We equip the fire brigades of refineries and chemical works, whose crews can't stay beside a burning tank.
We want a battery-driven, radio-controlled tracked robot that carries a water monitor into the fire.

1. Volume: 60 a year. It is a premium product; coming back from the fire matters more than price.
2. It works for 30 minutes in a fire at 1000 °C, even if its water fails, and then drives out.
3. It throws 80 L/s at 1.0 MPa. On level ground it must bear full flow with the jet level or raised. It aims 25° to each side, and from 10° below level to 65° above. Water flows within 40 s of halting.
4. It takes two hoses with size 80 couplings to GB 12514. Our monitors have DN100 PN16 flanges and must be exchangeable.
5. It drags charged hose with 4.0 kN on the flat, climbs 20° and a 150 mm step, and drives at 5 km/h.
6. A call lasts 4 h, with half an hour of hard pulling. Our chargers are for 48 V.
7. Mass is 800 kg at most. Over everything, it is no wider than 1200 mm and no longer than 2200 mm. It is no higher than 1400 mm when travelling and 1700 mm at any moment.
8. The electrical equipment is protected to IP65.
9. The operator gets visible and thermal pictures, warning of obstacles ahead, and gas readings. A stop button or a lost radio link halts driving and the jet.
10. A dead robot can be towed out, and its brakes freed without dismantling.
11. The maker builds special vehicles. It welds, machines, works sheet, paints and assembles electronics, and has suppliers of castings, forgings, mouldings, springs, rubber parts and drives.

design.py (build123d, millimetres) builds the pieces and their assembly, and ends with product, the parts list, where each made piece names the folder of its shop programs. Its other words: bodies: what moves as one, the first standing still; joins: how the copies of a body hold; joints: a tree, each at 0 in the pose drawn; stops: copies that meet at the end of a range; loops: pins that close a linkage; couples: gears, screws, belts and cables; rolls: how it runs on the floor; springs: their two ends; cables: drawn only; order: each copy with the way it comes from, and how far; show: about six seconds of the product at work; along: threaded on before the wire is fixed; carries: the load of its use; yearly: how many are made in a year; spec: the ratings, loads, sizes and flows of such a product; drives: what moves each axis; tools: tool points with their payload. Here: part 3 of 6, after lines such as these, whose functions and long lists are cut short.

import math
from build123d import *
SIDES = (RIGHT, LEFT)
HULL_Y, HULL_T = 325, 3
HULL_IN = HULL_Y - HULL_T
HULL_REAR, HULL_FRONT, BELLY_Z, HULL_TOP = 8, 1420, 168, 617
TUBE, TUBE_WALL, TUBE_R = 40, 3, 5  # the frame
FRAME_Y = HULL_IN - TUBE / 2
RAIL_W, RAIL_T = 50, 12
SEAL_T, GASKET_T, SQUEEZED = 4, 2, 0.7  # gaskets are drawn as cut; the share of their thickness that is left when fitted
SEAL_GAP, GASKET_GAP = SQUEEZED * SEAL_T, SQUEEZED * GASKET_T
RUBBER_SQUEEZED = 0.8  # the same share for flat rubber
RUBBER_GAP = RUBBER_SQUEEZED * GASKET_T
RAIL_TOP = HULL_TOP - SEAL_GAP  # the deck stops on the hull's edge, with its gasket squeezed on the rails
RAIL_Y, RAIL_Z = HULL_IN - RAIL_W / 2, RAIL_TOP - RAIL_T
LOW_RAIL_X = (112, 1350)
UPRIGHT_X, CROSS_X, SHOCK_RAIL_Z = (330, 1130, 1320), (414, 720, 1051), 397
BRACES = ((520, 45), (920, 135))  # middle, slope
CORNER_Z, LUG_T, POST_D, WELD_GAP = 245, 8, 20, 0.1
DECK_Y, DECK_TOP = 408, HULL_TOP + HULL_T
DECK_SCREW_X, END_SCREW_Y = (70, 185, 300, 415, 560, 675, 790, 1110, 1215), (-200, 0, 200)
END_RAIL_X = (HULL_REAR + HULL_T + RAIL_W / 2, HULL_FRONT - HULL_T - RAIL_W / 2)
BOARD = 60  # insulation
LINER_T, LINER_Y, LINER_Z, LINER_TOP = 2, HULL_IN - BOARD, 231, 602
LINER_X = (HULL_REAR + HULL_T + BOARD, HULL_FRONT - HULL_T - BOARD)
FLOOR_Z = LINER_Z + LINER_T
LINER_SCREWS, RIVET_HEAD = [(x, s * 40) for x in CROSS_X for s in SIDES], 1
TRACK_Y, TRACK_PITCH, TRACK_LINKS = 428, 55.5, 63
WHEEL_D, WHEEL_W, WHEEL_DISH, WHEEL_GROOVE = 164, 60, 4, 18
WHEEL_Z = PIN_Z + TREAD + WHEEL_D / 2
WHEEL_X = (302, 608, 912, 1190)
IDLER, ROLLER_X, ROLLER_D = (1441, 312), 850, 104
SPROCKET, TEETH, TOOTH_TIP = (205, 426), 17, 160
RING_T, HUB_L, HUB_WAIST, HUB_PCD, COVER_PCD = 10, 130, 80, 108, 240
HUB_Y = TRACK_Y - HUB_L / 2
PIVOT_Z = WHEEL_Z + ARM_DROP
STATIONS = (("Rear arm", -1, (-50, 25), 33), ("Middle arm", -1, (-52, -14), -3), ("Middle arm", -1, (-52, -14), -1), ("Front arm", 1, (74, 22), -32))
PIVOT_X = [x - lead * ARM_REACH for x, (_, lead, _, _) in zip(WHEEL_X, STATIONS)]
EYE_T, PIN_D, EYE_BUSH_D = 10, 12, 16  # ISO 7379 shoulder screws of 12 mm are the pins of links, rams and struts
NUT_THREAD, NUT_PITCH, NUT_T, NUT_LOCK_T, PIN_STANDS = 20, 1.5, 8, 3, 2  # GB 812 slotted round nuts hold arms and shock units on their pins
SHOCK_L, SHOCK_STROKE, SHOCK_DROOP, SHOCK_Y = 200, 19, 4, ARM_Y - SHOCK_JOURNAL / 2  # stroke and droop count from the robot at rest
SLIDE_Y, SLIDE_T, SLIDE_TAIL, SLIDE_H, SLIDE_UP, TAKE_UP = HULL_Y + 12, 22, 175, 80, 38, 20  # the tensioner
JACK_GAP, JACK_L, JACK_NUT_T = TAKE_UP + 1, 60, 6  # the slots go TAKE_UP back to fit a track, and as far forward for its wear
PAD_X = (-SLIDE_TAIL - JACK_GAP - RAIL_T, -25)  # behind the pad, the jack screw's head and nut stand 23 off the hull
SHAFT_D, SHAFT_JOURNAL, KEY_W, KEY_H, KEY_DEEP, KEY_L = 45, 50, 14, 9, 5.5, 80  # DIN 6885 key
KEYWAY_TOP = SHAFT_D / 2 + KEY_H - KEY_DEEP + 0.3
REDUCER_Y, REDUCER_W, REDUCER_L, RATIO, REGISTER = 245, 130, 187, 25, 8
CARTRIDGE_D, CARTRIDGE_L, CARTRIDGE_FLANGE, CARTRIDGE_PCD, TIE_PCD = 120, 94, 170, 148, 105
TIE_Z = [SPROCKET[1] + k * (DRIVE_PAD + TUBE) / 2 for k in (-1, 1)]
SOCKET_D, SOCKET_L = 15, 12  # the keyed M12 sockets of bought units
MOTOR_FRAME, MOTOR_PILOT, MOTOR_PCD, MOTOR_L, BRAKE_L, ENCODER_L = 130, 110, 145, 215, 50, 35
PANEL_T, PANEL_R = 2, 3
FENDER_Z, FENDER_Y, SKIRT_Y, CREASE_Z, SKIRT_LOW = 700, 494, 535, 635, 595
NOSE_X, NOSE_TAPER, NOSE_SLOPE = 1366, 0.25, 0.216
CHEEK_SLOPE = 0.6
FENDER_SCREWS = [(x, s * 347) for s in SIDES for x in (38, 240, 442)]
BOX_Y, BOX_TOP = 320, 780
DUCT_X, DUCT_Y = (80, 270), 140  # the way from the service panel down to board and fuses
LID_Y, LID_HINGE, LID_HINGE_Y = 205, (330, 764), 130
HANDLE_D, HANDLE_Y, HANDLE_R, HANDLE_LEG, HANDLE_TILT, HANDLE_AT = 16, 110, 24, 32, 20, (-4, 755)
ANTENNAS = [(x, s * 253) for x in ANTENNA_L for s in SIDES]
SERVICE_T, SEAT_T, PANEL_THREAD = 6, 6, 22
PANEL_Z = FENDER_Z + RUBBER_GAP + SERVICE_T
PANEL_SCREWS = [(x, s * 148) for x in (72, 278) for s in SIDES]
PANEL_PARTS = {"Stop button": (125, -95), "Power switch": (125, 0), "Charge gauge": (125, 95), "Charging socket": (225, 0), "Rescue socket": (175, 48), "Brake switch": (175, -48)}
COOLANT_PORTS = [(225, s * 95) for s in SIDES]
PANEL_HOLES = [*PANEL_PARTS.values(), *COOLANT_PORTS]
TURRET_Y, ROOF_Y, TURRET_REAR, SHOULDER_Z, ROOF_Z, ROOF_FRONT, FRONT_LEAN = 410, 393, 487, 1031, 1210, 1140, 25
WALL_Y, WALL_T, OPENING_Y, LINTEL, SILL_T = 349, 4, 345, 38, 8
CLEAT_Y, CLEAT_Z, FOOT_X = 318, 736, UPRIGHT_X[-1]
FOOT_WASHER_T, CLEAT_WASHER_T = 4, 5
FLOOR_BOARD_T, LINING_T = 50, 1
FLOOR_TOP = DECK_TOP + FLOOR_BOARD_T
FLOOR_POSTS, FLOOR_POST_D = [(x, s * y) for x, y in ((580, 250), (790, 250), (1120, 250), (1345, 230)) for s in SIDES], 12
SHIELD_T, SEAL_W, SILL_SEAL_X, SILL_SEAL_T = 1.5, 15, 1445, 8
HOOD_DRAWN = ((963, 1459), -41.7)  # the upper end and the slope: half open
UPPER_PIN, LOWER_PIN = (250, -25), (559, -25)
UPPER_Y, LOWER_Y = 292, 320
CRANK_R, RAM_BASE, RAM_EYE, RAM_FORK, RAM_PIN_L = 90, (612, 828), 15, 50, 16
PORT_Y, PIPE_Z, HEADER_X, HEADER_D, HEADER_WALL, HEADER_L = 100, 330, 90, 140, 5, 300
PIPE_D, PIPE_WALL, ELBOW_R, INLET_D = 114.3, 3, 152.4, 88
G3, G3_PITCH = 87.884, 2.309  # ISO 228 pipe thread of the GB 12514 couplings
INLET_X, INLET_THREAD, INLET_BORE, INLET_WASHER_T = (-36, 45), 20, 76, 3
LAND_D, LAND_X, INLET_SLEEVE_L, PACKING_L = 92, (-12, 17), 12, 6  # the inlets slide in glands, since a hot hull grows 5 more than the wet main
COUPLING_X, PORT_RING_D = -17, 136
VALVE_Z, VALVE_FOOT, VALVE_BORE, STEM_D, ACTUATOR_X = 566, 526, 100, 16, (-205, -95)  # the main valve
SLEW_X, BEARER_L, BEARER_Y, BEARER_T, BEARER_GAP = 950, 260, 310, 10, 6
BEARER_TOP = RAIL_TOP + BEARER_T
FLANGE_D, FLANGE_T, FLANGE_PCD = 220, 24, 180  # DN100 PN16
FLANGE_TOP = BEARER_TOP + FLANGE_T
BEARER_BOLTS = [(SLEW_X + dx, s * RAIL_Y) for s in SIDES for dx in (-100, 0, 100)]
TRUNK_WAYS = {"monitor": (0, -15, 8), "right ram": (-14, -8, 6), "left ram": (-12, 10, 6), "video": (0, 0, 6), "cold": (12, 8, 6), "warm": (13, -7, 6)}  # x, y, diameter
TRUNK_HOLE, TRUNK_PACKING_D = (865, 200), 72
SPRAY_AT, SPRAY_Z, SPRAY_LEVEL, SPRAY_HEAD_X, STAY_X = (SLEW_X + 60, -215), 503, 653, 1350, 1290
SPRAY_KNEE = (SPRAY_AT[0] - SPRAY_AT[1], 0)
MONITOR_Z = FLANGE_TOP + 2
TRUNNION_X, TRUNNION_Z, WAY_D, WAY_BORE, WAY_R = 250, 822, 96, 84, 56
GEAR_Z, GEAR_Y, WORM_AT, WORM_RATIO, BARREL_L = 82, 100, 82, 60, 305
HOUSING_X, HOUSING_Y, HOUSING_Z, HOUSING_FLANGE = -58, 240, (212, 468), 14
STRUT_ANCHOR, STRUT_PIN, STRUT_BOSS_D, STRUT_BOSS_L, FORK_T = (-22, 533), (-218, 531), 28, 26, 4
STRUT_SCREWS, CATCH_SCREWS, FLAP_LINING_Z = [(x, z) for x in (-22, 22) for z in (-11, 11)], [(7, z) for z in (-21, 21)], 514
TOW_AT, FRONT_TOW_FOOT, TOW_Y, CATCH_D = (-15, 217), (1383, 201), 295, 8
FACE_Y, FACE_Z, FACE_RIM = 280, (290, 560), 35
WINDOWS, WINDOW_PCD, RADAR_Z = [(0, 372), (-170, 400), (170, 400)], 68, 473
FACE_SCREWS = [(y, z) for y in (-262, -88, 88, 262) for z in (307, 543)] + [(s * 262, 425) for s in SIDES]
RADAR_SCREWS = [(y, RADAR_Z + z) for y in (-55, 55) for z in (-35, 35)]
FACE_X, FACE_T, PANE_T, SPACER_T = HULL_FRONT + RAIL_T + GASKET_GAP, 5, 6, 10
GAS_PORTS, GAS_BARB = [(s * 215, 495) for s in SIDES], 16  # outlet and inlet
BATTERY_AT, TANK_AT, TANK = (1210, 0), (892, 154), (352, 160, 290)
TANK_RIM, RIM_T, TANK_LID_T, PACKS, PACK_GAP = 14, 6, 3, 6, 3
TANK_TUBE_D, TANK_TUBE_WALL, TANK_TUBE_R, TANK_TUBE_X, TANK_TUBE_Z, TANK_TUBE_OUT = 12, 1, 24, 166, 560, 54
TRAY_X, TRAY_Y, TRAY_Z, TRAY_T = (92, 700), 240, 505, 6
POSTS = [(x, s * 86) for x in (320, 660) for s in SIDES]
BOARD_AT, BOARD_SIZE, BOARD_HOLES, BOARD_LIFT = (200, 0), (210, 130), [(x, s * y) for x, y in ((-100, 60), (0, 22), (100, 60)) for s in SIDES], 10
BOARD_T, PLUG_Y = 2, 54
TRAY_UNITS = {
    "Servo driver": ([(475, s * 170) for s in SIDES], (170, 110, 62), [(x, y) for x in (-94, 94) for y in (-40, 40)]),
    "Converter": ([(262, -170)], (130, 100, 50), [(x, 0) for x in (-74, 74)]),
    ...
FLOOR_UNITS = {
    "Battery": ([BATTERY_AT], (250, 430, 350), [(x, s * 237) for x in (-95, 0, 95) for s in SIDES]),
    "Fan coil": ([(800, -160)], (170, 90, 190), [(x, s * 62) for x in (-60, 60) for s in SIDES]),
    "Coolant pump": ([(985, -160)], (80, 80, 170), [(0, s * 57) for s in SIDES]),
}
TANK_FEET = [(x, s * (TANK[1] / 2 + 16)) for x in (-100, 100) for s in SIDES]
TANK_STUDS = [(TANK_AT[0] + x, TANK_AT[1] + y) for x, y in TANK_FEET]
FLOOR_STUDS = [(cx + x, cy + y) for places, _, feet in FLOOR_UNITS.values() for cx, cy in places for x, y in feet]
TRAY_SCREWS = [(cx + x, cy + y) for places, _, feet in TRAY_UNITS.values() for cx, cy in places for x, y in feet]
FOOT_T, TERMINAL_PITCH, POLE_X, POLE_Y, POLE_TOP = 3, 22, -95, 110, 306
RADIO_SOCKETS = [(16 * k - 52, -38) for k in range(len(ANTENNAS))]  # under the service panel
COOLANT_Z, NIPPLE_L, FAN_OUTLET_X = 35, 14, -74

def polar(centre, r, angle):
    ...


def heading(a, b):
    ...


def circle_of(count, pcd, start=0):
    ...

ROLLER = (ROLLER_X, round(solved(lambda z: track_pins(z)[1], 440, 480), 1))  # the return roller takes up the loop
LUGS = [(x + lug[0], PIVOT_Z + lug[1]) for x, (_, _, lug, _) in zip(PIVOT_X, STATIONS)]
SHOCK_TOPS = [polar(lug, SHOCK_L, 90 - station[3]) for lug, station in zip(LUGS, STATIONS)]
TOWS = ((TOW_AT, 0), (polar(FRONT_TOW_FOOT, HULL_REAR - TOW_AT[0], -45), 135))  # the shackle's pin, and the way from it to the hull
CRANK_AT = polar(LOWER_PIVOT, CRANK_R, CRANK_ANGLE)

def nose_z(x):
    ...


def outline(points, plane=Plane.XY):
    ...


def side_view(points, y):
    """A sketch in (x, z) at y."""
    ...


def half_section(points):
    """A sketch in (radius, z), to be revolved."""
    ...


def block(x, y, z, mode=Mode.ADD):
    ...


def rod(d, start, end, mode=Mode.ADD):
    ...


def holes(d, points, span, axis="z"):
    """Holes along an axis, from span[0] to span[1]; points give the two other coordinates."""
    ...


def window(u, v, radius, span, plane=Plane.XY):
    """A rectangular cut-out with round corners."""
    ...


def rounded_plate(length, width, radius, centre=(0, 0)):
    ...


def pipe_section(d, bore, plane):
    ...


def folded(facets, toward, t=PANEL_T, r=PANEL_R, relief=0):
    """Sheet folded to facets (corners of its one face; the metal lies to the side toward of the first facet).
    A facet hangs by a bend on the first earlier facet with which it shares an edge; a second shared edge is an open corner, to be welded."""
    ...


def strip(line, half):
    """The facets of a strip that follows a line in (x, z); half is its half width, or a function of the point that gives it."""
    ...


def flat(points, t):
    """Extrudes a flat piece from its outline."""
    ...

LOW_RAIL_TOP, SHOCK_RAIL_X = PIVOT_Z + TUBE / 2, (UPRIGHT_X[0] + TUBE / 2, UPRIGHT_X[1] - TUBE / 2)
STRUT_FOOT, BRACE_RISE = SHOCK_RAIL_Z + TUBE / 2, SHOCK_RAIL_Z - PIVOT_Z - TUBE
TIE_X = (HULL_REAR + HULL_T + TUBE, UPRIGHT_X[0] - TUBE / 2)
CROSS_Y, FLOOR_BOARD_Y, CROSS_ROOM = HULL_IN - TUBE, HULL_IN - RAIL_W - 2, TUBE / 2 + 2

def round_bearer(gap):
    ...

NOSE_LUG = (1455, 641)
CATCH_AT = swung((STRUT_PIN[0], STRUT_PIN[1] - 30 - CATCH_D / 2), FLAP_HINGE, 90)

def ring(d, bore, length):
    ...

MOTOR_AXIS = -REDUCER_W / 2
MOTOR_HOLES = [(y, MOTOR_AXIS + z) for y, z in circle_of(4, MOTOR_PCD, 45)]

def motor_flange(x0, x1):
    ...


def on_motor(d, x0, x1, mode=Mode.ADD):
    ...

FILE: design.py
def make_reducer_case():
    with BuildPart() as p:
        rod(142, (0, 0, -REDUCER_W), (0, 0, REGISTER))
        on_motor(100, 40, 90)
        on_motor(122, 90, REDUCER_L - 14)
        motor_flange(REDUCER_L - 14, REDUCER_L)
        rod(CARTRIDGE_D + 0.1, (0, 0, 0), (0, 0, REGISTER), Mode.SUBTRACT)  # it hangs on the cartridge's nose
        rod(64.1, (0, 0, 8 - REDUCER_W), (0, 0, 0), Mode.SUBTRACT)
        rod(124, (0, 0, -100), (0, 0, -28), Mode.SUBTRACT)
        on_motor(40.1, 40, REDUCER_L, Mode.SUBTRACT)
        on_motor(100.2, 99.9, 150.1, Mode.SUBTRACT)
        on_motor(MOTOR_PILOT, REDUCER_L - 5, REDUCER_L, Mode.SUBTRACT)
        holes(8, circle_of(6, TIE_PCD, 30), (-24, 0))
        holes(8, MOTOR_HOLES, (REDUCER_L - 14, REDUCER_L), "x")
    return p.part


def make_reducer_output():
    """The hollow output shaft with its bevel wheel."""
    with BuildPart() as p:
        revolve(half_section([(SHAFT_D / 2, -118), (32, -118), (32, -99.9), (58, -99.9), (58, -85.5), (38, -78.5), (32, -78.5), (32, -3), (SHAFT_D / 2 + 1.5, -3), (SHAFT_D / 2, -6)]), Axis.Z)
        block((0, KEYWAY_TOP), (-KEY_W / 2, KEY_W / 2), (-118, 0), Mode.SUBTRACT)
    return p.part


def make_reducer_input():
    """The bevel pinion and the planetary stage, as one."""
    with BuildPart() as p:
        revolve(side_view([(x, MOTOR_AXIS + r) for x, r in ((38, 0), (38, 13), (58, 20), (100, 20), (100, 50), (150, 50), (150, 20), (180, 20), (180, 11), (150, 11), (150, 0))], 0), Axis((0, 0, MOTOR_AXIS), (1, 0, 0)))
    return p.part


MOTOR_END = REDUCER_L + MOTOR_L
BRAKE_SOCKET, ENCODER_SOCKET = (MOTOR_END + 28, 58 + SOCKET_L), (MOTOR_END + BRAKE_L + 24, 42 + SOCKET_L)  # along the motor, and inboard from its axis


def motor_socket(x, reach):
    rod(SOCKET_D, (x, 0, MOTOR_AXIS - 30), (x, 0, MOTOR_AXIS - reach))


def make_motor_stator():
    with BuildPart() as p:
        motor_flange(REDUCER_L, REDUCER_L + 14)
        on_motor(MOTOR_PILOT - 0.1, REDUCER_L - 4, REDUCER_L)
        on_motor(124, REDUCER_L, MOTOR_END)
        block((MOTOR_END - 75, MOTOR_END - 15), (-30, 30), (-REDUCER_W - 12, -110))
        on_motor(22.1, REDUCER_L - 4, MOTOR_END, Mode.SUBTRACT)
        on_motor(71, REDUCER_L + 29.9, MOTOR_END - 29.9, Mode.SUBTRACT)
        holes(9, MOTOR_HOLES, (REDUCER_L, REDUCER_L + 14), "x")
    return p.part


def make_motor_rotor():
    with BuildPart() as p:
        on_motor(22, 152, MOTOR_END + BRAKE_L + 15)
        on_motor(70, REDUCER_L + 30, MOTOR_END - 30)
        on_motor(90, MOTOR_END + 8, MOTOR_END + 14)
    return p.part


def make_motor_brake():
    with BuildPart() as p:
        on_motor(116, MOTOR_END, MOTOR_END + BRAKE_L)
        motor_socket(*BRAKE_SOCKET)
        on_motor(22.4, MOTOR_END, MOTOR_END + BRAKE_L, Mode.SUBTRACT)
        on_motor(92, MOTOR_END + 7.7, MOTOR_END + 14.3, Mode.SUBTRACT)
    return p.part


def make_motor_encoder():
    with BuildPart() as p:
        on_motor(84, MOTOR_END + BRAKE_L, MOTOR_END + BRAKE_L + ENCODER_L)
        motor_socket(*ENCODER_SOCKET)
        on_motor(30, MOTOR_END + BRAKE_L, MOTOR_END + BRAKE_L + 17, Mode.SUBTRACT)
    return p.part


# ---- Water: two inlets, a header, one main and the riser
MAIN_X = (HEADER_X + 28, SLEW_X - ELBOW_R)
RISER_Z, FLANGE_LIP = (PIPE_Z + ELBOW_R, VALVE_FOOT), 10


def make_inlet_stub():
    """z points aft, from the plane x = 0."""
    (out, inner), (land_out, land_in) = [-x for x in INLET_X], [-x for x in LAND_X]
    r, land, b = INLET_D / 2, LAND_D / 2, INLET_BORE / 2
    with BuildPart() as p:
        revolve(half_section([(b, inner), (r, inner), (r, land_in), (land, land_in), (land, land_out - 1.5), (land - 1, land_out), (G3 / 2, land_out), (G3 / 2, out - 1.5), (G3 / 2 - 1.5, out), (b, out)]), Axis.Z)
    return p.part


def make_inlet_sleeve():
    """Welded to the rear wall, with which it makes the packing's groove."""
    b, groove = LAND_D / 2 + 0.25, LAND_D / 2 + 5
    with BuildPart() as p:
        revolve(half_section([(groove, 0), (55, 0), (55, INLET_SLEEVE_L - 1), (54, INLET_SLEEVE_L), (b, INLET_SLEEVE_L), (b, PACKING_L), (groove, PACKING_L)]), Axis.Z)
    return p.part


def make_inlet_packing():
    """6.5 wide in a space of 5."""
    return ring(LAND_D + 11.5, LAND_D - 1.5, PACKING_L)


def make_header():
    with BuildPart() as p:
        extrude(pipe_section(HEADER_D, HEADER_D - 2 * HEADER_WALL, Plane.XZ), HEADER_L / 2, both=True)
        holes(INLET_D + WELD_GAP, [(s * PORT_Y, 0) for s in SIDES], (-HEADER_D, 0), "x")
        holes(PIPE_D + WELD_GAP, [(0, 0)], (0, HEADER_D), "x")
    return p.part


def make_header_cap():
    with BuildPart() as p:
        flat(pipe_section(HEADER_D - 3, 0, Plane.XY), LUG_T)
    return p.part


def make_main_pipe():
    return ring(PIPE_D, PIPE_D - 2 * PIPE_WALL, MAIN_X[1] - MAIN_X[0])


def make_elbow():
    with BuildPart() as p:
        revolve(pipe_section(PIPE_D, PIPE_D - 2 * PIPE_WALL, Plane.YZ), Axis((0, 0, ELBOW_R), (0, -1, 0)), 90)
    return p.part


def make_riser():
    with BuildPart() as p:
        flat(pipe_section(PIPE_D, PIPE_D - 2 * PIPE_WALL, Plane.XY), RISER_Z[1] - RISER_Z[0])
        holes(18.25, [(0, SPRAY_Z - RISER_Z[0])], (-PIPE_D, 0), "y")
    return p.part


def make_main_valve():
    """Weld ends, seat, neck and gear motor; the origin is the disc's middle."""
    r, b, seat, foot, top = PIPE_D / 2, PIPE_D / 2 - PIPE_WALL, VALVE_BORE / 2, VALVE_FOOT - VALVE_Z, FLANGE_TOP - FLANGE_LIP - VALVE_Z
    with BuildPart() as p:
        revolve(half_section([(b, foot), (r, foot), (r, -26), (75, -20), (75, 20), (r, 26), (r, top), (b, top), (b, 18), (seat, 10), (seat, -10), (b, -18)]), Axis.Z)
        rod(38, (ACTUATOR_X[1], 0, 0), (-65, 0, 0))
        extrude(Plane.YZ.offset(ACTUATOR_X[0]) * rounded_plate(90, 100, 12, (0, -16)), ACTUATOR_X[1] - ACTUATOR_X[0], dir=(1, 0, 0))
        rod(SOCKET_D, (ACTUATOR_X[0] - SOCKET_L, 0, 20), (ACTUATOR_X[0], 0, 20))
        rod(STEM_D + 0.06, (ACTUATOR_X[1] - 40.1, 0, 0), (68.1, 0, 0), Mode.SUBTRACT)
    return p.part


def make_valve_disc():
    """Drawn shut; its rim is a zone of a sphere."""
    with BuildPart() as p:
        Sphere(VALVE_BORE / 2 - 0.02)
        block((-VALVE_BORE, VALVE_BORE), (-VALVE_BORE, VALVE_BORE), (-5, 5), Mode.INTERSECT)
        rod(STEM_D, (ACTUATOR_X[1] - 40, 0, 0), (68, 0, 0))
    return p.part


def make_riser_flange():
    r, socket = FLANGE_D / 2, PIPE_D / 2 + 0.2
    with BuildPart() as p:
        revolve(half_section([(socket, -FLANGE_T), (r - 1, -FLANGE_T), (r, 1 - FLANGE_T), (r, -1), (r - 1, 0), (50, 0), (50, -FLANGE_LIP), (socket, -FLANGE_LIP)]), Axis.Z)
        holes(16, circle_of(8, FLANGE_PCD, 22.5), (-FLANGE_T, 0))
    return p.part


def make_bearer():
    with BuildPart() as p:
        flat(round_bearer(0), BEARER_T)
        holes(FLANGE_D - 20, [(SLEW_X, 0)], (0, BEARER_T))
        holes(11, BEARER_BOLTS, (0, BEARER_T))
        holes(60, [TRUNK_HOLE], (0, BEARER_T))
        holes(28, [SPRAY_AT], (0, BEARER_T))
    return p.part


def make_flange_gasket():
    return ring(FLANGE_PCD - 16.2, 102, 2.5)


def make_inlet_gasket():
    """Lies in the coupling and is squeezed on the stub's end, ahead of the thread."""
    return ring(87.5, INLET_BORE, INLET_WASHER_T)


def grommet(hole, bore):
    """Revolves a grommet for a hole in the bearer, with its oversize."""
    r = hole / 2
    revolve(half_section([(bore / 2, -3), (r - 1, -3), (r + 2, 0), (r + 0.5, 0), (r + 0.5, BEARER_T), (r + 4, BEARER_T), (r + 4, BEARER_T + 3), (bore / 2, BEARER_T + 3)]), Axis.Z)


def make_grommet():
    """Slit to each of its holes, which close on their cables and hoses"""
    with BuildPart() as p:
        grommet(60, 0)
        for x, y, d in TRUNK_WAYS.values():
            holes(d, [(x, y)], (-3, BEARER_T + 3))
    return p.part


def make_spray_grommet():
    with BuildPart() as p:
        grommet(28, 21.4)
    return p.part


def make_gas_inlet():
    with BuildPart() as p:
        revolve(half_section([(0, -GAS_BARB), (4, -GAS_BARB), (4, -FACE_T - 2), (6, -FACE_T - 2), (6, 0), (10, 0), (10, 7), (8, 7), (8, 32), (5, 36), (0, 36)]), Axis.Z)
    return p.part


COUPLING_SEAT = COUPLING_X - INLET_X[0] + RUBBER_SQUEEZED * INLET_WASHER_T


def make_inlet_coupling():
    """GB 12514 size 80 claw coupling with its clapper, which is pushed open to drain the pipes; z = 0 is its threaded end."""
    face, rim, b = COUPLING_X - HOUSING_X + PANEL_T + 1, PORT_RING_D / 2, INLET_BORE / 2
    with BuildPart() as p:
        revolve(half_section([(G3 / 2, 1), (G3 / 2 + 1, 0), (55, 0), (55, face - 7), (rim, face - 7), (rim, face), (50, face), (50, face - 3), (b, face - 3), (b, COUPLING_SEAT), (G3 / 2, COUPLING_SEAT)]), Axis.Z)
        for s in SIDES:
            block((s * 54, s * 66), (-14, 14), (face, face + 6))
        block((-b - 0.5, b + 0.5), (-1.5, 1.5), (COUPLING_SEAT + 2, face - 4))
    return p.part


SPRAY_OUT = BEARER_TOP + 4


def make_spray_valve():
    """From its weld end in the riser to a compression fitting above the bearer; the origin is on the riser's axis."""
    x, y, top = SPRAY_AT[0] - SLEW_X, SPRAY_AT[1], SPRAY_OUT - SPRAY_Z
    with BuildPart() as p:
        rod(18, (0, -52, 0), (0, y + 20, 0))
        block((-22, x + 16), (y - 20, y + 20), (-18, 18))
        rod(36, (0, y, -64), (0, y, -18))
        rod(22, (x, y, 18), (x, y, top))
        rod(10, (0, -52, 0), (0, y, 0), Mode.SUBTRACT)
        rod(10, (-5, y, 0), (x + 5, y, 0), Mode.SUBTRACT)
        rod(10, (x, y, 0), (x, y, top), Mode.SUBTRACT)
        rod(12, (x, y, top - 14), (x, y, top), Mode.SUBTRACT)
    return p.part


SPRAY_D, SPRAY_WALL, SPRAY_R, SPRAY_TOP = 12, 1.5, 24, SPRAY_LEVEL + 36
SPRAY_WAY = [(*SPRAY_AT, SPRAY_OUT - 14), (*SPRAY_AT, SPRAY_LEVEL), (*SPRAY_KNEE, SPRAY_LEVEL), (SPRAY_HEAD_X, 0, SPRAY_LEVEL), (SPRAY_HEAD_X, 0, SPRAY_TOP)]


def make_spray_pipe():
    with BuildPart() as p:
        with BuildLine() as path:
            FilletPolyline(*SPRAY_WAY, radius=SPRAY_R)
        sweep(pipe_section(SPRAY_D, SPRAY_D - 2 * SPRAY_WALL, Plane(SPRAY_WAY[0])), path.wire())
    return p.part


def make_spray_stay():
    """A fork on the deck that takes a knock on the spray pipe."""
    height = SPRAY_LEVEL - DECK_TOP
    with BuildPart() as p:
        flat([(-20, 0), (20, 0), (15, height + 10), (-15, height + 10)], LUG_T)
        window((-SPRAY_D / 2 - 1, SPRAY_D / 2 + 1), (height - SPRAY_D / 2 - 0.5, height + 30), 6, (0, LUG_T))
    return p.part


def make_spray_head():
    """Its slot spreads a curtain of water across the turret's opening, or over the inside of the shut hood."""
    with BuildPart() as p:
        revolve(half_section([(6, -12), (10, -12), (10, 6), (7, 14), (2, 14), (2, 8), (4.5, 0), (6, 0)]), Axis.Z)
        extrude(side_view([(0, 10), (2.5, 14), (-2.5, 14)], 0), 10, both=True, mode=Mode.SUBTRACT)
    return p.part


# ---- The monitor, one bought unit; base and turntable stand on the slew axis, barrel and sleeve on the elevation axis
TRUNNION_H, LEG_Y = TRUNNION_Z - MONITOR_Z, 122 + WAY_R


def worm_drive(at, along):
    """A worm's housing, with its planetary stage and 24 V motor to one side."""
    at, along = Vector(at), Vector(along)
    rod(40, at - along * 58, at + along * 58)
    rod(56, at + along * 58, at + along * 198)


def worm_room(at, along):
    at, along = Vector(at), Vector(along)
    rod(12.1, at - along * 60, at + along * 194, Mode.SUBTRACT)
    rod(25, at - along * 25.1, at + along * 25.1, Mode.SUBTRACT)
    rod(33, at + along * 74.9, at + along * 185.1, Mode.SUBTRACT)


def make_worm():
    """Along z: override hand wheel, worm and planet carrier."""
    with BuildPart() as p:
        revolve(half_section([(0, -76), (20, -76), (22, -73), (20, -68), (6, -66), (6, -25), (11.7, -25), (11.7, 25), (6, 25), (6, 75), (16, 75), (16, 112), (6.05, 112), (6.05, 96), (0, 96)]), Axis.Z)
    return p.part


def make_worm_rotor():
    """Along z: the sun shaft and the motor's armature."""
    with BuildPart() as p:
        revolve(half_section([(0, 96.1), (6, 96.1), (6, 120), (16, 120), (16, 185), (6, 185), (6, 193), (0, 193)]), Axis.Z)
    return p.part


def make_monitor_base():
    with BuildPart() as p:
        revolve(half_section([(0, 0), (FLANGE_D / 2, 0), (FLANGE_D / 2, 20), (62, 20), (56, 28), (56, 56), (80, 63), (85, 66), (85, 98), (81, 102), (0, 102)]), Axis.Z)
        worm_drive((-WORM_AT, 0, GEAR_Z), (0, -1, 0))
        rod(SOCKET_D, (-WORM_AT, -110, GEAR_Z), (-WORM_AT - 28 - SOCKET_L, -110, GEAR_Z))
        rod(8, (80, 0, GEAR_Z), (96, 0, GEAR_Z))  # grease nipple
        revolve(half_section([(0, 0), (50, 0), (WAY_BORE / 2, 50), (WAY_BORE / 2, 56), (50.05, 56), (50.05, 71.9), (71, 71.9), (71, 92.1), (50.05, 92.1), (50.05, 102), (0, 102)]), Axis.Z, mode=Mode.SUBTRACT)
        worm_room((-WORM_AT, 0, GEAR_Z), (0, -1, 0))
        holes(18, circle_of(8, FLANGE_PCD, 22.5), (0, 20))
    return p.part


def waterway(d, z, y):
    """From the height z on the slew axis round to y on the elevation axis."""
    with BuildLine() as path:
        FilletPolyline((0, 0, z), (0, 0, TRUNNION_H), (0, LEG_Y, TRUNNION_H), (TRUNNION_X, LEG_Y, TRUNNION_H), (TRUNNION_X, y, TRUNNION_H), radius=WAY_R)
    return Solid.sweep(pipe_section(d, 0, Plane.XY.offset(z)), path.wire())


def make_monitor_turntable():
    trunnion = lambda d, y0, y1, mode=Mode.ADD: rod(d, (TRUNNION_X, y0, TRUNNION_H), (TRUNNION_X, y1, TRUNNION_H), mode)
    worm = (TRUNNION_X - WORM_AT, GEAR_Y, TRUNNION_H)
    with BuildPart() as p:
        revolve(half_section([(0, 56.1), (50, 56.1), (50, 72), (70, 72), (70, 92), (50, 92), (50, 102.3), (66, 102.3), (66, 114), (0, 114)]), Axis.Z)
        add(waterway(WAY_D, 114, 121))
        trunnion(166, 80, 121)
        worm_drive(worm, (0, 0, 1))
        add(waterway(WAY_BORE, 50, GEAR_Y), mode=Mode.SUBTRACT)
        trunnion(100.1, 80, 116, Mode.SUBTRACT)
        worm_room(worm, (0, 0, 1))
        trunnion(142, GEAR_Y - 10.1, GEAR_Y + 10.1, Mode.SUBTRACT)
    return p.part


CAMERA_PAD = 72
PAD_SCREWS, CAMERA_SCREWS = [(70, s * 18) for s in SIDES], [(x, s * 38) for x in (110, 147) for s in SIDES]
SLEEVE_X, SLEEVE_RAM, CAMERA_X = (165, 273), -78, 87


def make_monitor_barrel():
    along_x = lambda points: side_view(points, 0)
    across = lambda points: outline(points)
    bend = lambda d: Solid.revolve(pipe_section(d, 0, Plane((0, WAY_R, 0), z_dir=(0, 1, 0))), 90, Axis((WAY_R, WAY_R, 0), (0, 0, 1)))
    with BuildPart() as p:
        revolve(across([(0, WAY_R), (62, WAY_R), (62, 79.7), (50, 79.7), (50, GEAR_Y - 10), (70, GEAR_Y - 10), (70, GEAR_Y + 10), (50, GEAR_Y + 10), (50, 115.9), (0, 115.9)]), Axis.Y)
        add(bend(WAY_D))
        revolve(along_x([(WAY_R, 0), (WAY_R, 50), (85, 50), (85, 58), (115, 58), (125, 52), (145, 52), (151, 56), (261, 56), (261, 0)]), Axis.X)
        block((59, 99), (-28, 28), (36, CAMERA_PAD))
        block((75, 145), (-66, -44), (-10, 10))
        rod(34, (51, SLEEVE_RAM, 0), (155, SLEEVE_RAM, 0))
        add(bend(WAY_BORE), mode=Mode.SUBTRACT)
        rod(WAY_BORE, (0, WAY_R, 0), (0, 116, 0), Mode.SUBTRACT)
        rod(WAY_BORE, (WAY_R, 0, 0), (261, 0, 0), Mode.SUBTRACT)
        revolve(along_x([(175, 0), (185, 9), (259, 9), (279, 30), (291, 30), (291, 15), (BARREL_L, 15), (BARREL_L, 0)]), Axis.X)  # the baffle, on a vane
        block((189, 219), (-44, 44), (-2, 2))
        rod(10.1, (95, SLEEVE_RAM, 0), (155, SLEEVE_RAM, 0), Mode.SUBTRACT)
        holes(6, PAD_SCREWS, (CAMERA_PAD - 14, CAMERA_PAD))
    return p.part


def make_nozzle_sleeve():
    x0, x1 = SLEEVE_X
    with BuildPart() as p:
        revolve(side_view([(x0, 56.1), (x0, 62), (x0 + 24, 62), (x0 + 30, 68), (x0 + 48, 68), (x0 + 48, 66), (x1 - 14, 66), (x1, 62), (x1, 56.1)], 0), Axis.X)
        block((x0, x0 + 12), (SLEEVE_RAM - 9, -58), (-9, 9))
        rod(10, (95, SLEEVE_RAM, 0), (x0, SLEEVE_RAM, 0))
    return p.part


def make_camera_plate():
    with BuildPart() as p:
        flat(rounded_plate(104, 96, 6, (109, 0)), FACE_T)
        holes(6.6, PAD_SCREWS, (0, FACE_T))
        holes(5.5, CAMERA_SCREWS, (0, FACE_T))
    return p.part


def make_monitor_camera():
    with BuildPart() as p:
        extrude(Plane.YZ.offset(CAMERA_X) * rounded_plate(96, 52, 5, (0, 26)), 160, dir=(1, 0, 0))
        block((CAMERA_X + 160, CAMERA_X + 172), (-48, 48), (36, 52))
        for s in SIDES:
            rod(28, (CAMERA_X + 160, s * 24, 20), (CAMERA_X + 166, s * 24, 20))
        holes(5, CAMERA_SCREWS, (0, 10))
    return p.part


# ---- Sensor face
def make_sensor_plate():
    with BuildPart() as p:
        flat(rounded_plate(2 * FACE_Y, FACE_Z[1] - FACE_Z[0], 12, (0, sum(FACE_Z) / 2)), FACE_T)
        holes(40, WINDOWS, (0, FACE_T))
        window((-42, 42), (RADAR_Z - 28, RADAR_Z + 28), 6, (0, FACE_T))
        holes(6.6, FACE_SCREWS, (0, FACE_T))
        holes(12, GAS_PORTS, (0, FACE_T))
        holes(5.5, RADAR_SCREWS + [(y + dy, z + dz) for y, z in WINDOWS for dy, dz in circle_of(4, WINDOW_PCD, 45)], (0, FACE_T))
    return p.part


def make_bezel():
    with BuildPart() as p:
        revolve(half_section([(25.2, 0), (42, 0), (42, 13), (41, 14), (22, 14), (20, 12), (20, PANE_T + 2 * GASKET_GAP), (25.2, PANE_T + 2 * GASKET_GAP)]), Axis.Z)
        holes(5.5, circle_of(4, WINDOW_PCD, 45), (0, 14))
    return p.part


def make_window():
    return ring(50, 0, PANE_T)


def make_window_gasket():
    return ring(50, 40, GASKET_T)


def sensor_rim(t):
    flat(pipe_section(84, 40, Plane.XY), t)
    holes(5.5, circle_of(4, WINDOW_PCD, 45), (0, t))


def make_sensor_gasket():
    """Seals the screw holes."""
    with BuildPart() as p:
        sensor_rim(GASKET_T)
    return p.part


def make_sensor_spacer():
    """Keeps the hot plate off the unit behind it."""
    with BuildPart() as p:
        sensor_rim(SPACER_T)
    return p.part


def sensor_can(lens):
    revolve(half_section([(0, -66), (24, -66), (26, -62), (26, -10), (42, -10), (42, 0), (lens, 0), (lens, -3), (0, -1)]), Axis.Z)
    holes(5, circle_of(4, WINDOW_PCD, 45), (-10, 0))


def make_lamp():
    with BuildPart() as p:
        sensor_can(19)
    return p.part


def make_front_camera():
    with BuildPart() as p:
        sensor_can(12)
    return p.part


RADAR_PLATE, RADOME_T, RADAR_HOLES = (130, 90, 6), 5, [(y, z - RADAR_Z) for y, z in RADAR_SCREWS]


def make_radar():
    with BuildPart() as p:
        extrude(rounded_plate(*RADAR_PLATE), 10, dir=(0, 0, -1))
        extrude(rounded_plate(92, 76, 8), 45, dir=(0, 0, -1))
        holes(5, RADAR_HOLES, (-10, 0))
    return p.part


def make_radar_window():
    with BuildPart() as p:
        flat(rounded_plate(*RADAR_PLATE), RADOME_T)
        holes(6, RADAR_HOLES, (0, RADOME_T))
    return p.part


def radar_rim(t):
    flat(rounded_plate(*RADAR_PLATE), t)
    window((-42, 42), (-28, 28), 6, (0, t))
    holes(5.5, RADAR_HOLES, (0, t))


def make_radar_gasket():
    with BuildPart() as p:
        radar_rim(GASKET_T)
    return p.part


def make_radar_spacer():
    with BuildPart() as p:
        radar_rim(SPACER_T)
    return p.part


def make_radar_frame():
    with BuildPart() as p:
        radar_rim(HULL_T)
    return p.part


# ---- Cold store, supply and controls
# The tank is welded tight and full of coolant, which flows between the packs: 1.1 m2 of them pass about 50 W/K.
TANK_LID_Z = TANK[2] + RIM_T + RUBBER_GAP
TANK_SCREWS = [(x, s * (TANK[1] / 2 + 8)) for x in (-150, -50, 50, 150) for s in SIDES] + [(s * (TANK[0] / 2 + 8), y) for s in SIDES for y in (-45, 45)]
PACK_PITCH = (TANK[1] - 2 * PANEL_T) / PACKS


def make_tank_shell():
    x, h = TANK[0] / 2, TANK[2]
    with BuildPart() as p:
        add(folded(strip([(-x, h), (-x, 0), (x, 0), (x, h)], TANK[1] / 2 - PANEL_T), (1, 0, 0)))
    return p.part


def make_tank_side():
    x, y, h = TANK[0] / 2, TANK[1] / 2 - PANEL_T, TANK[2]
    with BuildPart() as p:
        add(folded([[(-x, y, h), (-x, y, 0), (x, y, 0), (x, y, h)], [(-x, y, 0), (x, y, 0), (x, y + 25, 0), (-x, y + 25, 0)]], (0, 1, 0), r=2))
        holes(7, TANK_FEET, (0, PANEL_T))
    return p.part


def tank_top(t, hole):
    flat(rounded_plate(TANK[0] + 2 * TANK_RIM, TANK[1] + 2 * TANK_RIM, 8), t)
    holes(hole, TANK_SCREWS, (0, t))
    holes(17, TANK_FEET, (0, t))  # room for a socket on the nuts below


def tank_frame(t, hole):
    x, y = TANK[0] / 2 - PANEL_T, TANK[1] / 2 - PANEL_T
    tank_top(t, hole)
    block((-x, x), (-y, y), (0, t), Mode.SUBTRACT)


def make_tank_rim():
    with BuildPart() as p:
        tank_frame(RIM_T, 5)
    return p.part


def make_tank_gasket():
    with BuildPart() as p:
        tank_frame(GASKET_T, 5.5)
    return p.part


def make_tank_lid():
    with BuildPart() as p:
        tank_top(TANK_LID_T, 5.5)
        holes(TANK_TUBE_D + 0.4, [(s * TANK_TUBE_X, 0) for s in SIDES], (0, TANK_LID_T))
    return p.part


TANK_DIP, TANK_DRAW = TANK_TUBE_Z - FLOOR_Z - 30, TANK_TUBE_Z - FLOOR_Z - TANK_LID_Z + 7  # how far inlet and outlet reach down


def tank_tube(drop):
    with BuildLine(Plane.YZ) as path:
        FilletPolyline((0, -drop), (0, 0), (-TANK_TUBE_OUT, 0), radius=TANK_TUBE_R)
    sweep(pipe_section(TANK_TUBE_D, TANK_TUBE_D - 2 * TANK_TUBE_WALL, Plane.XY.offset(-drop)), path.wire())


def make_tank_inlet():
    with BuildPart() as p:
        tank_tube(TANK_DIP)
    return p.part


def make_tank_outlet():
    with BuildPart() as p:
        tank_tube(TANK_DRAW)
    return p.part


def make_cold_pack():
    """Its ribs keep the gap to the next one, and its foot the room for the tubes."""
    length, height = 2 * TANK_TUBE_X - TANK_TUBE_D - 4, TANK_LID_Z - PANEL_T
    with BuildPart() as p:
        extrude(Plane.XZ * rounded_plate(length, height, 8, (0, height / 2)), (PACK_PITCH - PACK_GAP) / 2, both=True)
        extrude(Plane.XZ * rounded_plate(TANK[0] - 2 * PANEL_T, 12, 4, (0, 6)), PACK_PITCH / 2, both=True)
        for z in (height / 2, height - 20):
            extrude(Plane.XZ * rounded_plate(length - 20, 10, 4, (0, z)), PACK_PITCH / 2, both=True)
    return p.part


def make_tray():
    with BuildPart() as p:
        flat(rounded_plate(TRAY_X[1] - TRAY_X[0], 2 * TRAY_Y, 12, (sum(TRAY_X) / 2, 0)), TRAY_T)
        window((470, 640), (-70, 70), 20, (0, TRAY_T))
        holes(6.6, POSTS, (0, TRAY_T))
        holes(5, TRAY_SCREWS, (0, TRAY_T))
        holes(4.2, [(BOARD_AT[0] + x, BOARD_AT[1] + y) for x, y in BOARD_HOLES], (0, TRAY_T))
    return p.part


def make_tray_post():
    length = TRAY_Z - FLOOR_Z
    with BuildPart() as p:
        end = [(0, 20), (2.5, 20), (2.5, 16), (3, 16), (3, 0), (7.5, 0), (8, 0.5)]
        revolve(half_section(end + [(r, length - z) for r, z in end[::-1]]), Axis.Z)
    return p.part


def make_control_board():
    with BuildPart() as p:
        block((-BOARD_SIZE[0] / 2, BOARD_SIZE[0] / 2), (-BOARD_SIZE[1] / 2, BOARD_SIZE[1] / 2), (0, BOARD_T))
        holes(3.2, BOARD_HOLES, (0, BOARD_T))
    return p.part


def unit(row, hole, height=None):
    """Extrudes the case of a bought unit on its foot plate."""
    _, (length, width, tall), feet = row
    flat(rounded_plate(max(length, 2 * max(x for x, _ in feet) + 18), max(width, 2 * max(y for _, y in feet) + 18), 4), FOOT_T)
    flat(rounded_plate(length, width, 6), height or tall)
    holes(hole, feet, (0, FOOT_T))
    return length / 2, width / 2, tall


def make_servo_driver():
    with BuildPart() as p:
        x, y, z = unit(TRAY_UNITS["Servo driver"], 5.5)
        for k in range(5):  # terminals: supply and phases
            rod(12, (TERMINAL_PITCH * (k - 2), 0, z), (TERMINAL_PITCH * (k - 2), 0, z + 6))
    return p.part


def make_converter():
    with BuildPart() as p:
        x, y, z = unit(TRAY_UNITS["Converter"], 5.5)
        for k in range(7):  # fins
            block((-x + 8, x - 8), (12 * k - 39, 12 * k - 33), (z - 10, z), Mode.SUBTRACT)
    return p.part


def make_radio_unit():
    with BuildPart() as p:
        x, y, z = unit(TRAY_UNITS["Radio unit"], 5.5)
        for q in RADIO_SOCKETS:  # SMA, 50 ohm
            rod(9, (*q, z), (*q, z + 8))
    return p.part


def make_gas_detector():
    with BuildPart() as p:
        unit(TRAY_UNITS["Gas detector"], 5.5)
    return p.part


def make_tilt_sensor():
    with BuildPart() as p:
        x, y, z = unit(TRAY_UNITS["Tilt sensor"], 5.5)
        rod(SOCKET_D, (0, 0, z), (0, 0, z + SOCKET_L))
    return p.part


def make_contactor():
    with BuildPart() as p:
        x, y, z = unit(TRAY_UNITS["Contactor"], 5.5, 12)
        rod(2 * x, (0, 0, 12), (0, 0, z))
        for s in SIDES:
            rod(10, (0, s * 14, z), (0, s * 14, z + 8))
    return p.part


def make_fuse_holder():
    with BuildPart() as p:
        unit(TRAY_UNITS["Fuse holder"], 5.5)
    return p.part

def make_battery():
    with BuildPart() as p:
        x, y, z = unit(FLOOR_UNITS["Battery"], 7)
        block((-x, -x + 60), (-y, y), (z - 60, z), Mode.SUBTRACT)  # the terminals stand on a step
        for s in SIDES:
            rod(22, (POLE_X, s * POLE_Y, z - 60), (POLE_X, s * POLE_Y, POLE_TOP))
            window((-25, 35), sorted((s * 90, s * 200)), 10, (z - 45, z))  # a sunken handle, for a hand or a hook
            rod(14, (5, s * 88, z - 8), (5, s * 202, z - 8))
    return p.part


def make_fan_coil():
    with BuildPart() as p:
        x, y, z = unit(FLOOR_UNITS["Fan coil"], 7)
        rod(140, (0, y - 20, z / 2 + 5), (0, y, z / 2 + 5), Mode.SUBTRACT)
        rod(44, (0, y - 20, z / 2 + 5), (0, y - 2, z / 2 + 5))
        rod(12, (x, 0, COOLANT_Z), (x + NIPPLE_L, 0, COOLANT_Z))
        rod(12, (FAN_OUTLET_X, 0, z), (FAN_OUTLET_X, 0, z + NIPPLE_L))
    return p.part


def make_coolant_pump():
    with BuildPart() as p:
        x, y, z = unit(FLOOR_UNITS["Coolant pump"], 7, 60)
        rod(70, (0, 0, 60), (0, 0, z))  # the expansion bottle
        rod(30, (0, 0, z), (0, 0, z + 10))
        rod(12, (-x, 0, COOLANT_Z), (-x - NIPPLE_L, 0, COOLANT_Z))
    return p.part


def panel_part(head, below=34):
    """Revolves what a nut holds in the service panel; head is its outline above the panel, with its sealing ring."""
    r = PANEL_THREAD / 2
    revolve(half_section([(0, -below), (r - 1.5, -below), (r - 1.5, -12), (r, -12), (r, 0), *head]), Axis.Z)


def make_stop_button():
    with BuildPart() as p:
        panel_part([(15, 0), (15, 10), (9, 10), (9, 18), (20, 18), (20, 26), (12, 31), (0, 32)])
    return p.part


def make_power_switch():
    with BuildPart() as p:
        panel_part([(15, 0), (15, 10), (0, 10)])
        block((-14, 14), (-3, 3), (10, 24))
    return p.part


def make_brake_switch():
    """Drawn with its cover shut"""
    with BuildPart() as p:
        panel_part([(15, 0), (15, 10), (0, 10)])
        block((-12, 12), (-8, 8), (10, 28))
    return p.part


def make_charge_gauge():
    with BuildPart() as p:
        panel_part([(24, 0), (24, 12), (21, 12), (21, 11), (0, 11)])
    return p.part


def make_charging_socket():
    with BuildPart() as p:
        panel_part([(19, 0), (19, 6), (16, 6), (16, 24), (13, 24), (13, 8), (0, 8)])
    return p.part


def make_coolant_port():
    with BuildPart() as p:
        panel_part([(14, 0), (14, 8), (9, 8), (9, 18), (7.5, 20), (9, 22), (9, 28), (0, 28)])
    return p.part


def make_antenna(length):
    with BuildPart() as p:
        revolve(half_section([(0, -12), (6, -12), (6, 0), (8, 0), (8, 16), (5, 22), (2, 23), (2, length - 2), (0, length)]), Axis.Z)
        hexagon(18, 0, 5)
        hexagon(18, 9, 15)
    return p.part


# ---- Standard parts
def shank(d, length):
    revolve(half_section([(0, -length), (d / 2 - 0.6, -length), (d / 2, 0.6 - length), (d / 2, 0), (0, 0)]), Axis.Z)


def hexagon(across, z0, z1, mode=Mode.ADD):
    extrude(outline(circle_of(6, across / math.cos(math.radians(30))), Plane.XY.offset(z0)), z1 - z0, dir=(0, 0, 1), mode=mode)


HEX = {6: (10, 4, 5.2), 8: (13, 5.3, 6.8), 10: (16, 6.4, 8.4), 12: (18, 7.5, 10.8), 16: (24, 10, 14.8)}  # across flats, head, nut
SOCKET = {3: (5.5, 2.5), 4: (7, 3), 5: (8.5, 4), 6: (10, 5), 8: (13, 6)}  # head, key


def make_bolt(d, length):
    with BuildPart() as p:
        shank(d, length)
        hexagon(HEX[d][0], 0, HEX[d][1])
    return p.part


def make_screw(d, length):
    with BuildPart() as p:
        shank(d, length)
        rod(SOCKET[d][0], (0, 0, 0), (0, 0, d))
        hexagon(SOCKET[d][1], 0.45 * d, d, Mode.SUBTRACT)
    return p.part


def make_button_screw(length):
    with BuildPart() as p:
        shank(5, length)
        revolve(half_section([(0, 0), (4.75, 0), (4.75, 0.4), (4.3, 1.1), (1.9, 2.75), (0, 2.75)]), Axis.Z)
        hexagon(3, 1, 2.75, Mode.SUBTRACT)
    return p.part


def make_shoulder_screw(length):
    """ISO 7379; z = 0 is the shoulder's end, where it bears."""
    with BuildPart() as p:
        shank(10, 16)
        rod(PIN_D, (0, 0, 0), (0, 0, length))
        rod(18, (0, 0, length), (0, 0, length + 8))
        hexagon(6, length + 4, length + 8, Mode.SUBTRACT)
    return p.part


def make_nut(d, height=None):
    with BuildPart() as p:
        hexagon(HEX[d][0], 0, height or HEX[d][2])
        holes(d, [(0, 0)], (0, 20))
    return p.part


def make_slotted_nut():
    with BuildPart() as p:
        revolve(half_section([(NUT_THREAD / 2, 0), (17.5, 0), (17.5, NUT_T - 2.3), (13.5, NUT_T), (NUT_THREAD / 2, NUT_T)]), Axis.Z)
        with PolarLocations(17.5, 4):
            Box(5, 5.3, 2 * NUT_T, mode=Mode.SUBTRACT)
    return p.part


def make_stud(d, length):
    with BuildPart() as p:
        shank(d, length)
    return p.part


def make_floor_stud():
    return ring(6, 0, 16)


def make_standoff():
    return ring(4.2, 3, BOARD_LIFT + TRAY_T)


def make_clinch_nut():
    with BuildPart() as p:
        revolve(half_section([(2.5, -0.9), (3.2, -0.9), (3.2, 0), (4.35, 0), (4.35, 2), (2.5, 2)]), Axis.Z)
    return p.part


def make_turret_washer():
    return ring(35, 13, CLEAT_WASHER_T)


def make_foot_washer():
    return ring(28, 10.5, FOOT_WASHER_T)


def make_slide_washer():
    return ring(20, 10.5, 2)


LOCK_T, HUB_LOCK_T = 2, 3


def make_lock_washer():
    return ring(16.6, 10.7, LOCK_T)


def make_hub_washer():
    return ring(25.4, 17, HUB_LOCK_T)


def make_nut_washer():
    return ring(30.7, 21.4, NUT_LOCK_T)


def make_rivet_nut():
    """Drawn without the bulge that setting raises under the tube's wall"""
    with BuildPart() as p:
        revolve(half_section([(3, -15), (4.5, -15), (4.5, 0), (6.5, 0), (6.5, RIVET_HEAD), (3, RIVET_HEAD)]), Axis.Z)
    return p.part


# ---- Where the copies stand
def frame(origin, z, x=(1, 0, 0)):
    return Location(Plane(origin, x_dir=x, z_dir=z))


def way(angle):
    return math.cos(math.radians(angle)), 0, math.sin(math.radians(angle))


def out(s, at, y, turn=0, inward=False):
    """On side s at (x, z), y from the middle, with z pointing outboard."""
    return frame((at[0], s * y, at[1]), (0, -s if inward else s, 0), way(turn))


def plate(s, at, y, t, turn=0):
    """A flat piece drawn in (x, z) that fills y to y + t on side s."""
    return frame((at[0], s * y + t * (s > 0), at[1]), (0, -1, 0), way(turn))


def ahead(x, y=0, z=0):
    """A piece drawn in (y, z), with z pointing forward."""
    return frame((x, y, z), (1, 0, 0), (0, 1, 0))


def astern(x, y, z):
    return frame((x, y, z), (-1, 0, 0), (0, 1, 0))


def lying(s, at, y, angle):
    """A piece whose x runs from (x, z) at that angle."""
    return Pos(at[0], s * y, at[1]) * Rot(0, -angle, 0)


def shock(s, k, along):
    """On the axis of shock unit k, that far from its upper eye."""
    angle = heading(SHOCK_TOPS[k], LUGS[k])
    x, z = polar(SHOCK_TOPS[k], along, angle)
    return frame((x, s * SHOCK_Y, z), way(angle), (0, 1, 0))


def round_about(place, points, z):
    return [place * Pos(*q, z) for q in points]


def both(place):
    return [place(s) for s in SIDES]


def sided(place, items):
    return [place(s, item) for s in SIDES for item in items]


HERE, ORIGIN, STATION = [Location()], (0, 0), range(len(STATIONS))
HUBS = [(x, WHEEL_Z) for x in WHEEL_X] + [IDLER]
WHEELS = sided(lambda s, k: out(s, HUBS[k], TRACK_Y, (33, 30, 22, 40, 30)[k]), range(len(HUBS)))
PIVOTS = [(x, PIVOT_Z) for x in PIVOT_X]
CAP_Z = WHEEL_W / 2 - WHEEL_DISH
DRIVES = both(lambda s: out(s, SPROCKET, REDUCER_Y))
COVERS = both(lambda s: out(s, SPROCKET, HUB_Y + HUB_L, 24 * (s > 0)))
ON_HOOD = lying(0, HOOD_DRAWN[0], 0, HOOD_DRAWN[1])
ON_FRONT = lying(0, (ROOF_FRONT, ROOF_Z), 0, FRONT_LEAN - 90)
LINK_PINS = ((UPPER_PIN, UPPER_Y), (LOWER_PIN, LOWER_Y))
RAM_WAY, STRUT_WAY = heading(RAM_BASE, CRANK_AT), heading(STRUT_ANCHOR, STRUT_PIN)
MONITOR, BARREL = Pos(SLEW_X, 0, MONITOR_Z), Pos(SLEW_X + TRUNNION_X, 0, TRUNNION_Z)
SLEW_WORM, LIFT_WORM = (SLEW_X - WORM_AT, 0, MONITOR_Z + GEAR_Z), (SLEW_X + TRUNNION_X - WORM_AT, GEAR_Y, TRUNNION_Z)
FLANGE_HOLES = circle_of(8, FLANGE_PCD, 22.5)
PANES = [ahead(FACE_X + FACE_T, *q) for q in WINDOWS]
RADAR = ahead(FACE_X + FACE_T, 0, RADAR_Z)
ON_TANK = Pos(*TANK_AT, FLOOR_Z)
SLIDE_MID, JACK_X, JACK_Z, JACK_LUG_X = SLIDE_Y + SLIDE_T / 2, IDLER[0] - SLIDE_TAIL - JACK_L, IDLER[1] + SLIDE_UP, IDLER[0] + PAD_X[0]
WORMS = [frame(SLEW_WORM, (0, -1, 0)), Pos(LIFT_WORM)]
STRUT_SCREWS_AT, CATCH_SCREWS_AT = ([(at[0] + x, at[1] + z) for x, z in screws] for at, screws in ((STRUT_PIN, STRUT_SCREWS), (CATCH_AT, CATCH_SCREWS)))

PLACES = {
    "Belly": HERE,
    "Hull side": both(lambda s: plate(s, ORIGIN, HULL_IN, HULL_T)),
    "Low rail": both(lambda s: lying(s, (LOW_RAIL_X[0], PIVOT_Z), FRAME_Y, 0)),
    "Shock rail": both(lambda s: lying(s, (SHOCK_RAIL_X[0], SHOCK_RAIL_Z), FRAME_Y, 0)),
    "Upright": sided(lambda s, x: lying(s, (x, LOW_RAIL_TOP), FRAME_Y, 90), UPRIGHT_X),
    "Corner post": sided(lambda s, x: lying(s, (x, CORNER_Z), FRAME_Y, 90), (END_RAIL_X[0] - 5, END_RAIL_X[1] + 5)),
    "Roller strut": both(lambda s: lying(s, (ROLLER_X, STRUT_FOOT), FRAME_Y, 90)),
    "Brace": sided(lambda s, b: lying(s, (b[0], (PIVOT_Z + SHOCK_RAIL_Z) / 2), FRAME_Y, b[1]) * Rot(180 * (b[1] < 90), 0, 0) * Pos(-(BRACE_RISE * math.sqrt(2) + TUBE) / 2, 0, 0), BRACES),
    "Cross tube": [Pos(x, -CROSS_Y, PIVOT_Z) * Rot(0, 0, 90) for x in CROSS_X],
    "Top rail": both(lambda s: Pos(0, s * RAIL_Y, RAIL_Z)),
    "End rail": [Pos(x, 0, RAIL_Z) for x in END_RAIL_X],
    "Drive tie": sided(lambda s, z: lying(s, (TIE_X[0], z), FRAME_Y, 0), TIE_Z),
    "Drive pad": both(lambda s: out(s, SPROCKET, HULL_IN - RAIL_T)),
    "Pivot stub": sided(lambda s, q: out(s, q, HULL_Y), PIVOTS),
    "Shock post": sided(lambda s, q: out(s, q, HULL_Y), SHOCK_TOPS),
    "Roller stub": both(lambda s: out(s, ROLLER, HULL_Y)),
    "Slide pad": both(lambda s: plate(s, IDLER, HULL_Y, SLIDE_Y - HULL_Y)),
    "Jack lug": both(lambda s: out(s, (JACK_LUG_X, JACK_Z), SLIDE_Y)),
    "Face frame": [ahead(HULL_FRONT)], "Face gasket": [ahead(HULL_FRONT + RAIL_T)],
    "Tow lug": sided(lambda s, tow: plate(s, tow[0], TOW_Y - EYE_T / 2, EYE_T, tow[1]), TOWS),
    **{name: both(lambda s: plate(s, ORIGIN, TOW_Y - EYE_T / 2, EYE_T)) for name in ("Tow gusset", "Front gusset")},
    "Deck": [Pos(0, 0, HULL_TOP)], "Deck gasket": [Pos(0, 0, RAIL_TOP)], "Bearer seal": [Pos(0, 0, HULL_TOP)],
    "Coaming": [Pos(sum(DUCT_X) / 2, 0, DECK_TOP) * Rot(0, 0, turn) for turn in (180, 0)],
    "Fender post": [Pos(*q, DECK_TOP) for q in FENDER_SCREWS],
    "Floor post": [Pos(*q, DECK_TOP) for q in FLOOR_POSTS],
    "Turret cleat": both(lambda s: ahead(TURRET_REAR + PANEL_T, s * CLEAT_Y, DECK_TOP)),
    "Deck screw": [Pos(x, s * RAIL_Y, DECK_TOP) for s in SIDES for x in DECK_SCREW_X] + [Pos(END_RAIL_X[0], y, DECK_TOP) for y in END_SCREW_Y],
    "Right board": HERE, "Side board": HERE, "Rear floor board": HERE,
    "Floor board": HERE, "Middle floor board": HERE, "Front floor board": HERE, "Tube board": [Pos(x, 0, 0) for x in CROSS_X],
    "Rear board": [Pos(LINER_X[0] - BOARD, 0, 0)], "Front board": [Pos(LINER_X[1], 0, 0)], "Deck board": HERE,
    "Turret floor board": [Pos(0, 0, DECK_TOP)], "Turret floor": [Pos(0, 0, FLOOR_TOP)], "Trunk packing": [Pos(*TRUNK_HOLE, BEARER_TOP + 3)],
    "Turret floor screw": [Pos(*q, FLOOR_TOP + LINING_T) for q in FLOOR_POSTS],
    "Liner": HERE, "Rear bulkhead": [Pos(LINER_X[0], 0, 0)], "Front bulkhead": [Pos(LINER_X[1] - LINER_T, 0, 0)],
    "Rivet nut": [Pos(*q, LOW_RAIL_TOP) for q in LINER_SCREWS],
    "Heat washer": [Pos(*q, LOW_RAIL_TOP + RIVET_HEAD) for q in LINER_SCREWS],
    "Liner screw": [Pos(*q, FLOOR_Z) for q in LINER_SCREWS],
    "Floor stud": [Pos(*q, LINER_Z) for q in FLOOR_STUDS + TANK_STUDS + POSTS],
    "Floor nut": [Pos(*q, FLOOR_Z + FOOT_T) for q in FLOOR_STUDS] + [Pos(*q, FLOOR_Z + PANEL_T) for q in TANK_STUDS],
    # red body
    "Right skirt": HERE, "Left skirt": HERE, "Right cheek": HERE, "Left cheek": HERE, "Nose": HERE, "Box top": HERE, "Hinge well": HERE, "Box board": HERE,
    "Cheek front": both(lambda s: frame((NOSE_X, 0, CREASE_Z), (s, 0, s * CHEEK_SLOPE), (0, s, 0)) * Pos(0, 0, -PANEL_T * (s < 0))),
    "Tail plate": [ahead(0)],
    "Rear deck": [Pos(0, 0, FENDER_Z - PANEL_T)],
    "Tail lug": both(lambda s: plate(s, (-20, 668), 420, LUG_T)),
    "Nose lug": both(lambda s: plate(s, NOSE_LUG, 430, LUG_T)),
    "Box side": both(lambda s: plate(s, ORIGIN, BOX_Y - PANEL_T, PANEL_T)),
    "Antenna seat": both(lambda s: Pos((ANTENNAS[0][0] + ANTENNAS[-1][0]) / 2, s * ANTENNAS[-1][1], BOX_TOP - PANEL_T - SEAT_T)),
    "Short antenna": [Pos(*q, BOX_TOP) for q in ANTENNAS[:2]], "Antenna": [Pos(*q, BOX_TOP) for q in ANTENNAS[2:]],
    "Fender screw": [Pos(*q, FENDER_Z) for q in FENDER_SCREWS],
    "Nose screw": [Pos(END_RAIL_X[1], y, DECK_TOP + PANEL_T) for y in END_SCREW_Y],
    "Lid": HERE, "Lid board": HERE, "Lid seal": HERE, "Lid catch": HERE, "Lid strike": HERE,
    "Lid side": both(lambda s: plate(s, ORIGIN, LID_Y - PANEL_T, PANEL_T)),
    "Handle": [lying(0, HANDLE_AT, 0, 180 - HANDLE_TILT)],
    "Hinge leaf": both(lambda s: lying(s, LID_HINGE, LID_HINGE_Y, 0)),
    "Hinge knuckle": both(lambda s: lying(s, LID_HINGE, LID_HINGE_Y, 0)),
    "Service panel": [Pos(0, 0, PANEL_Z - SERVICE_T)], "Panel gasket": [Pos(0, 0, FENDER_Z)],
    "Coaming gasket": [Pos(0, 0, FENDER_Z - PANEL_T - SEAL_T)],
    "Sill seal": [lying(0, (SILL_SEAL_X, nose_z(SILL_SEAL_X)), 0, -math.degrees(math.atan(NOSE_SLOPE)))],
    "Clinch nut": [frame((*q, FENDER_Z - PANEL_T), (0, 0, -1)) for q in PANEL_SCREWS],
    "Antenna sleeve": [Pos(*q, HULL_TOP - 6) for q in ANTENNAS],
    "Panel screw": [Pos(*q, PANEL_Z) for q in PANEL_SCREWS],
    **{name: [Pos(*q, PANEL_Z)] for name, q in PANEL_PARTS.items()},
    "Panel nut": [frame((*q, PANEL_Z - SERVICE_T), (0, 0, -1)) for q in PANEL_HOLES],
    "Coolant port": [Pos(*q, PANEL_Z) for q in COOLANT_PORTS],
    # turret and hood
    "Turret right": HERE, "Turret left": HERE, "Turret back": HERE, "Turret liner": HERE, "Turret board": HERE,
    "Turret front": [ON_FRONT * Pos(0, 0, -PANEL_T)], "Hood seal": [ON_FRONT],
    "Turret sill": [Pos(0, 0, DECK_TOP + SILL_T) * Rot(180, 0, 0), Pos(0, 0, DECK_TOP)],
    "Turret wall": both(lambda s: plate(s, ORIGIN, WALL_Y, WALL_T)),
    "Wall board": both(lambda s: plate(s, ORIGIN, WALL_Y + WALL_T, ROOF_Y - WALL_Y - WALL_T - 3)),
    "Wall pad": both(lambda s: plate(s, ORIGIN, ROOF_Y - 3, TURRET_Y - ROOF_Y + 1)),
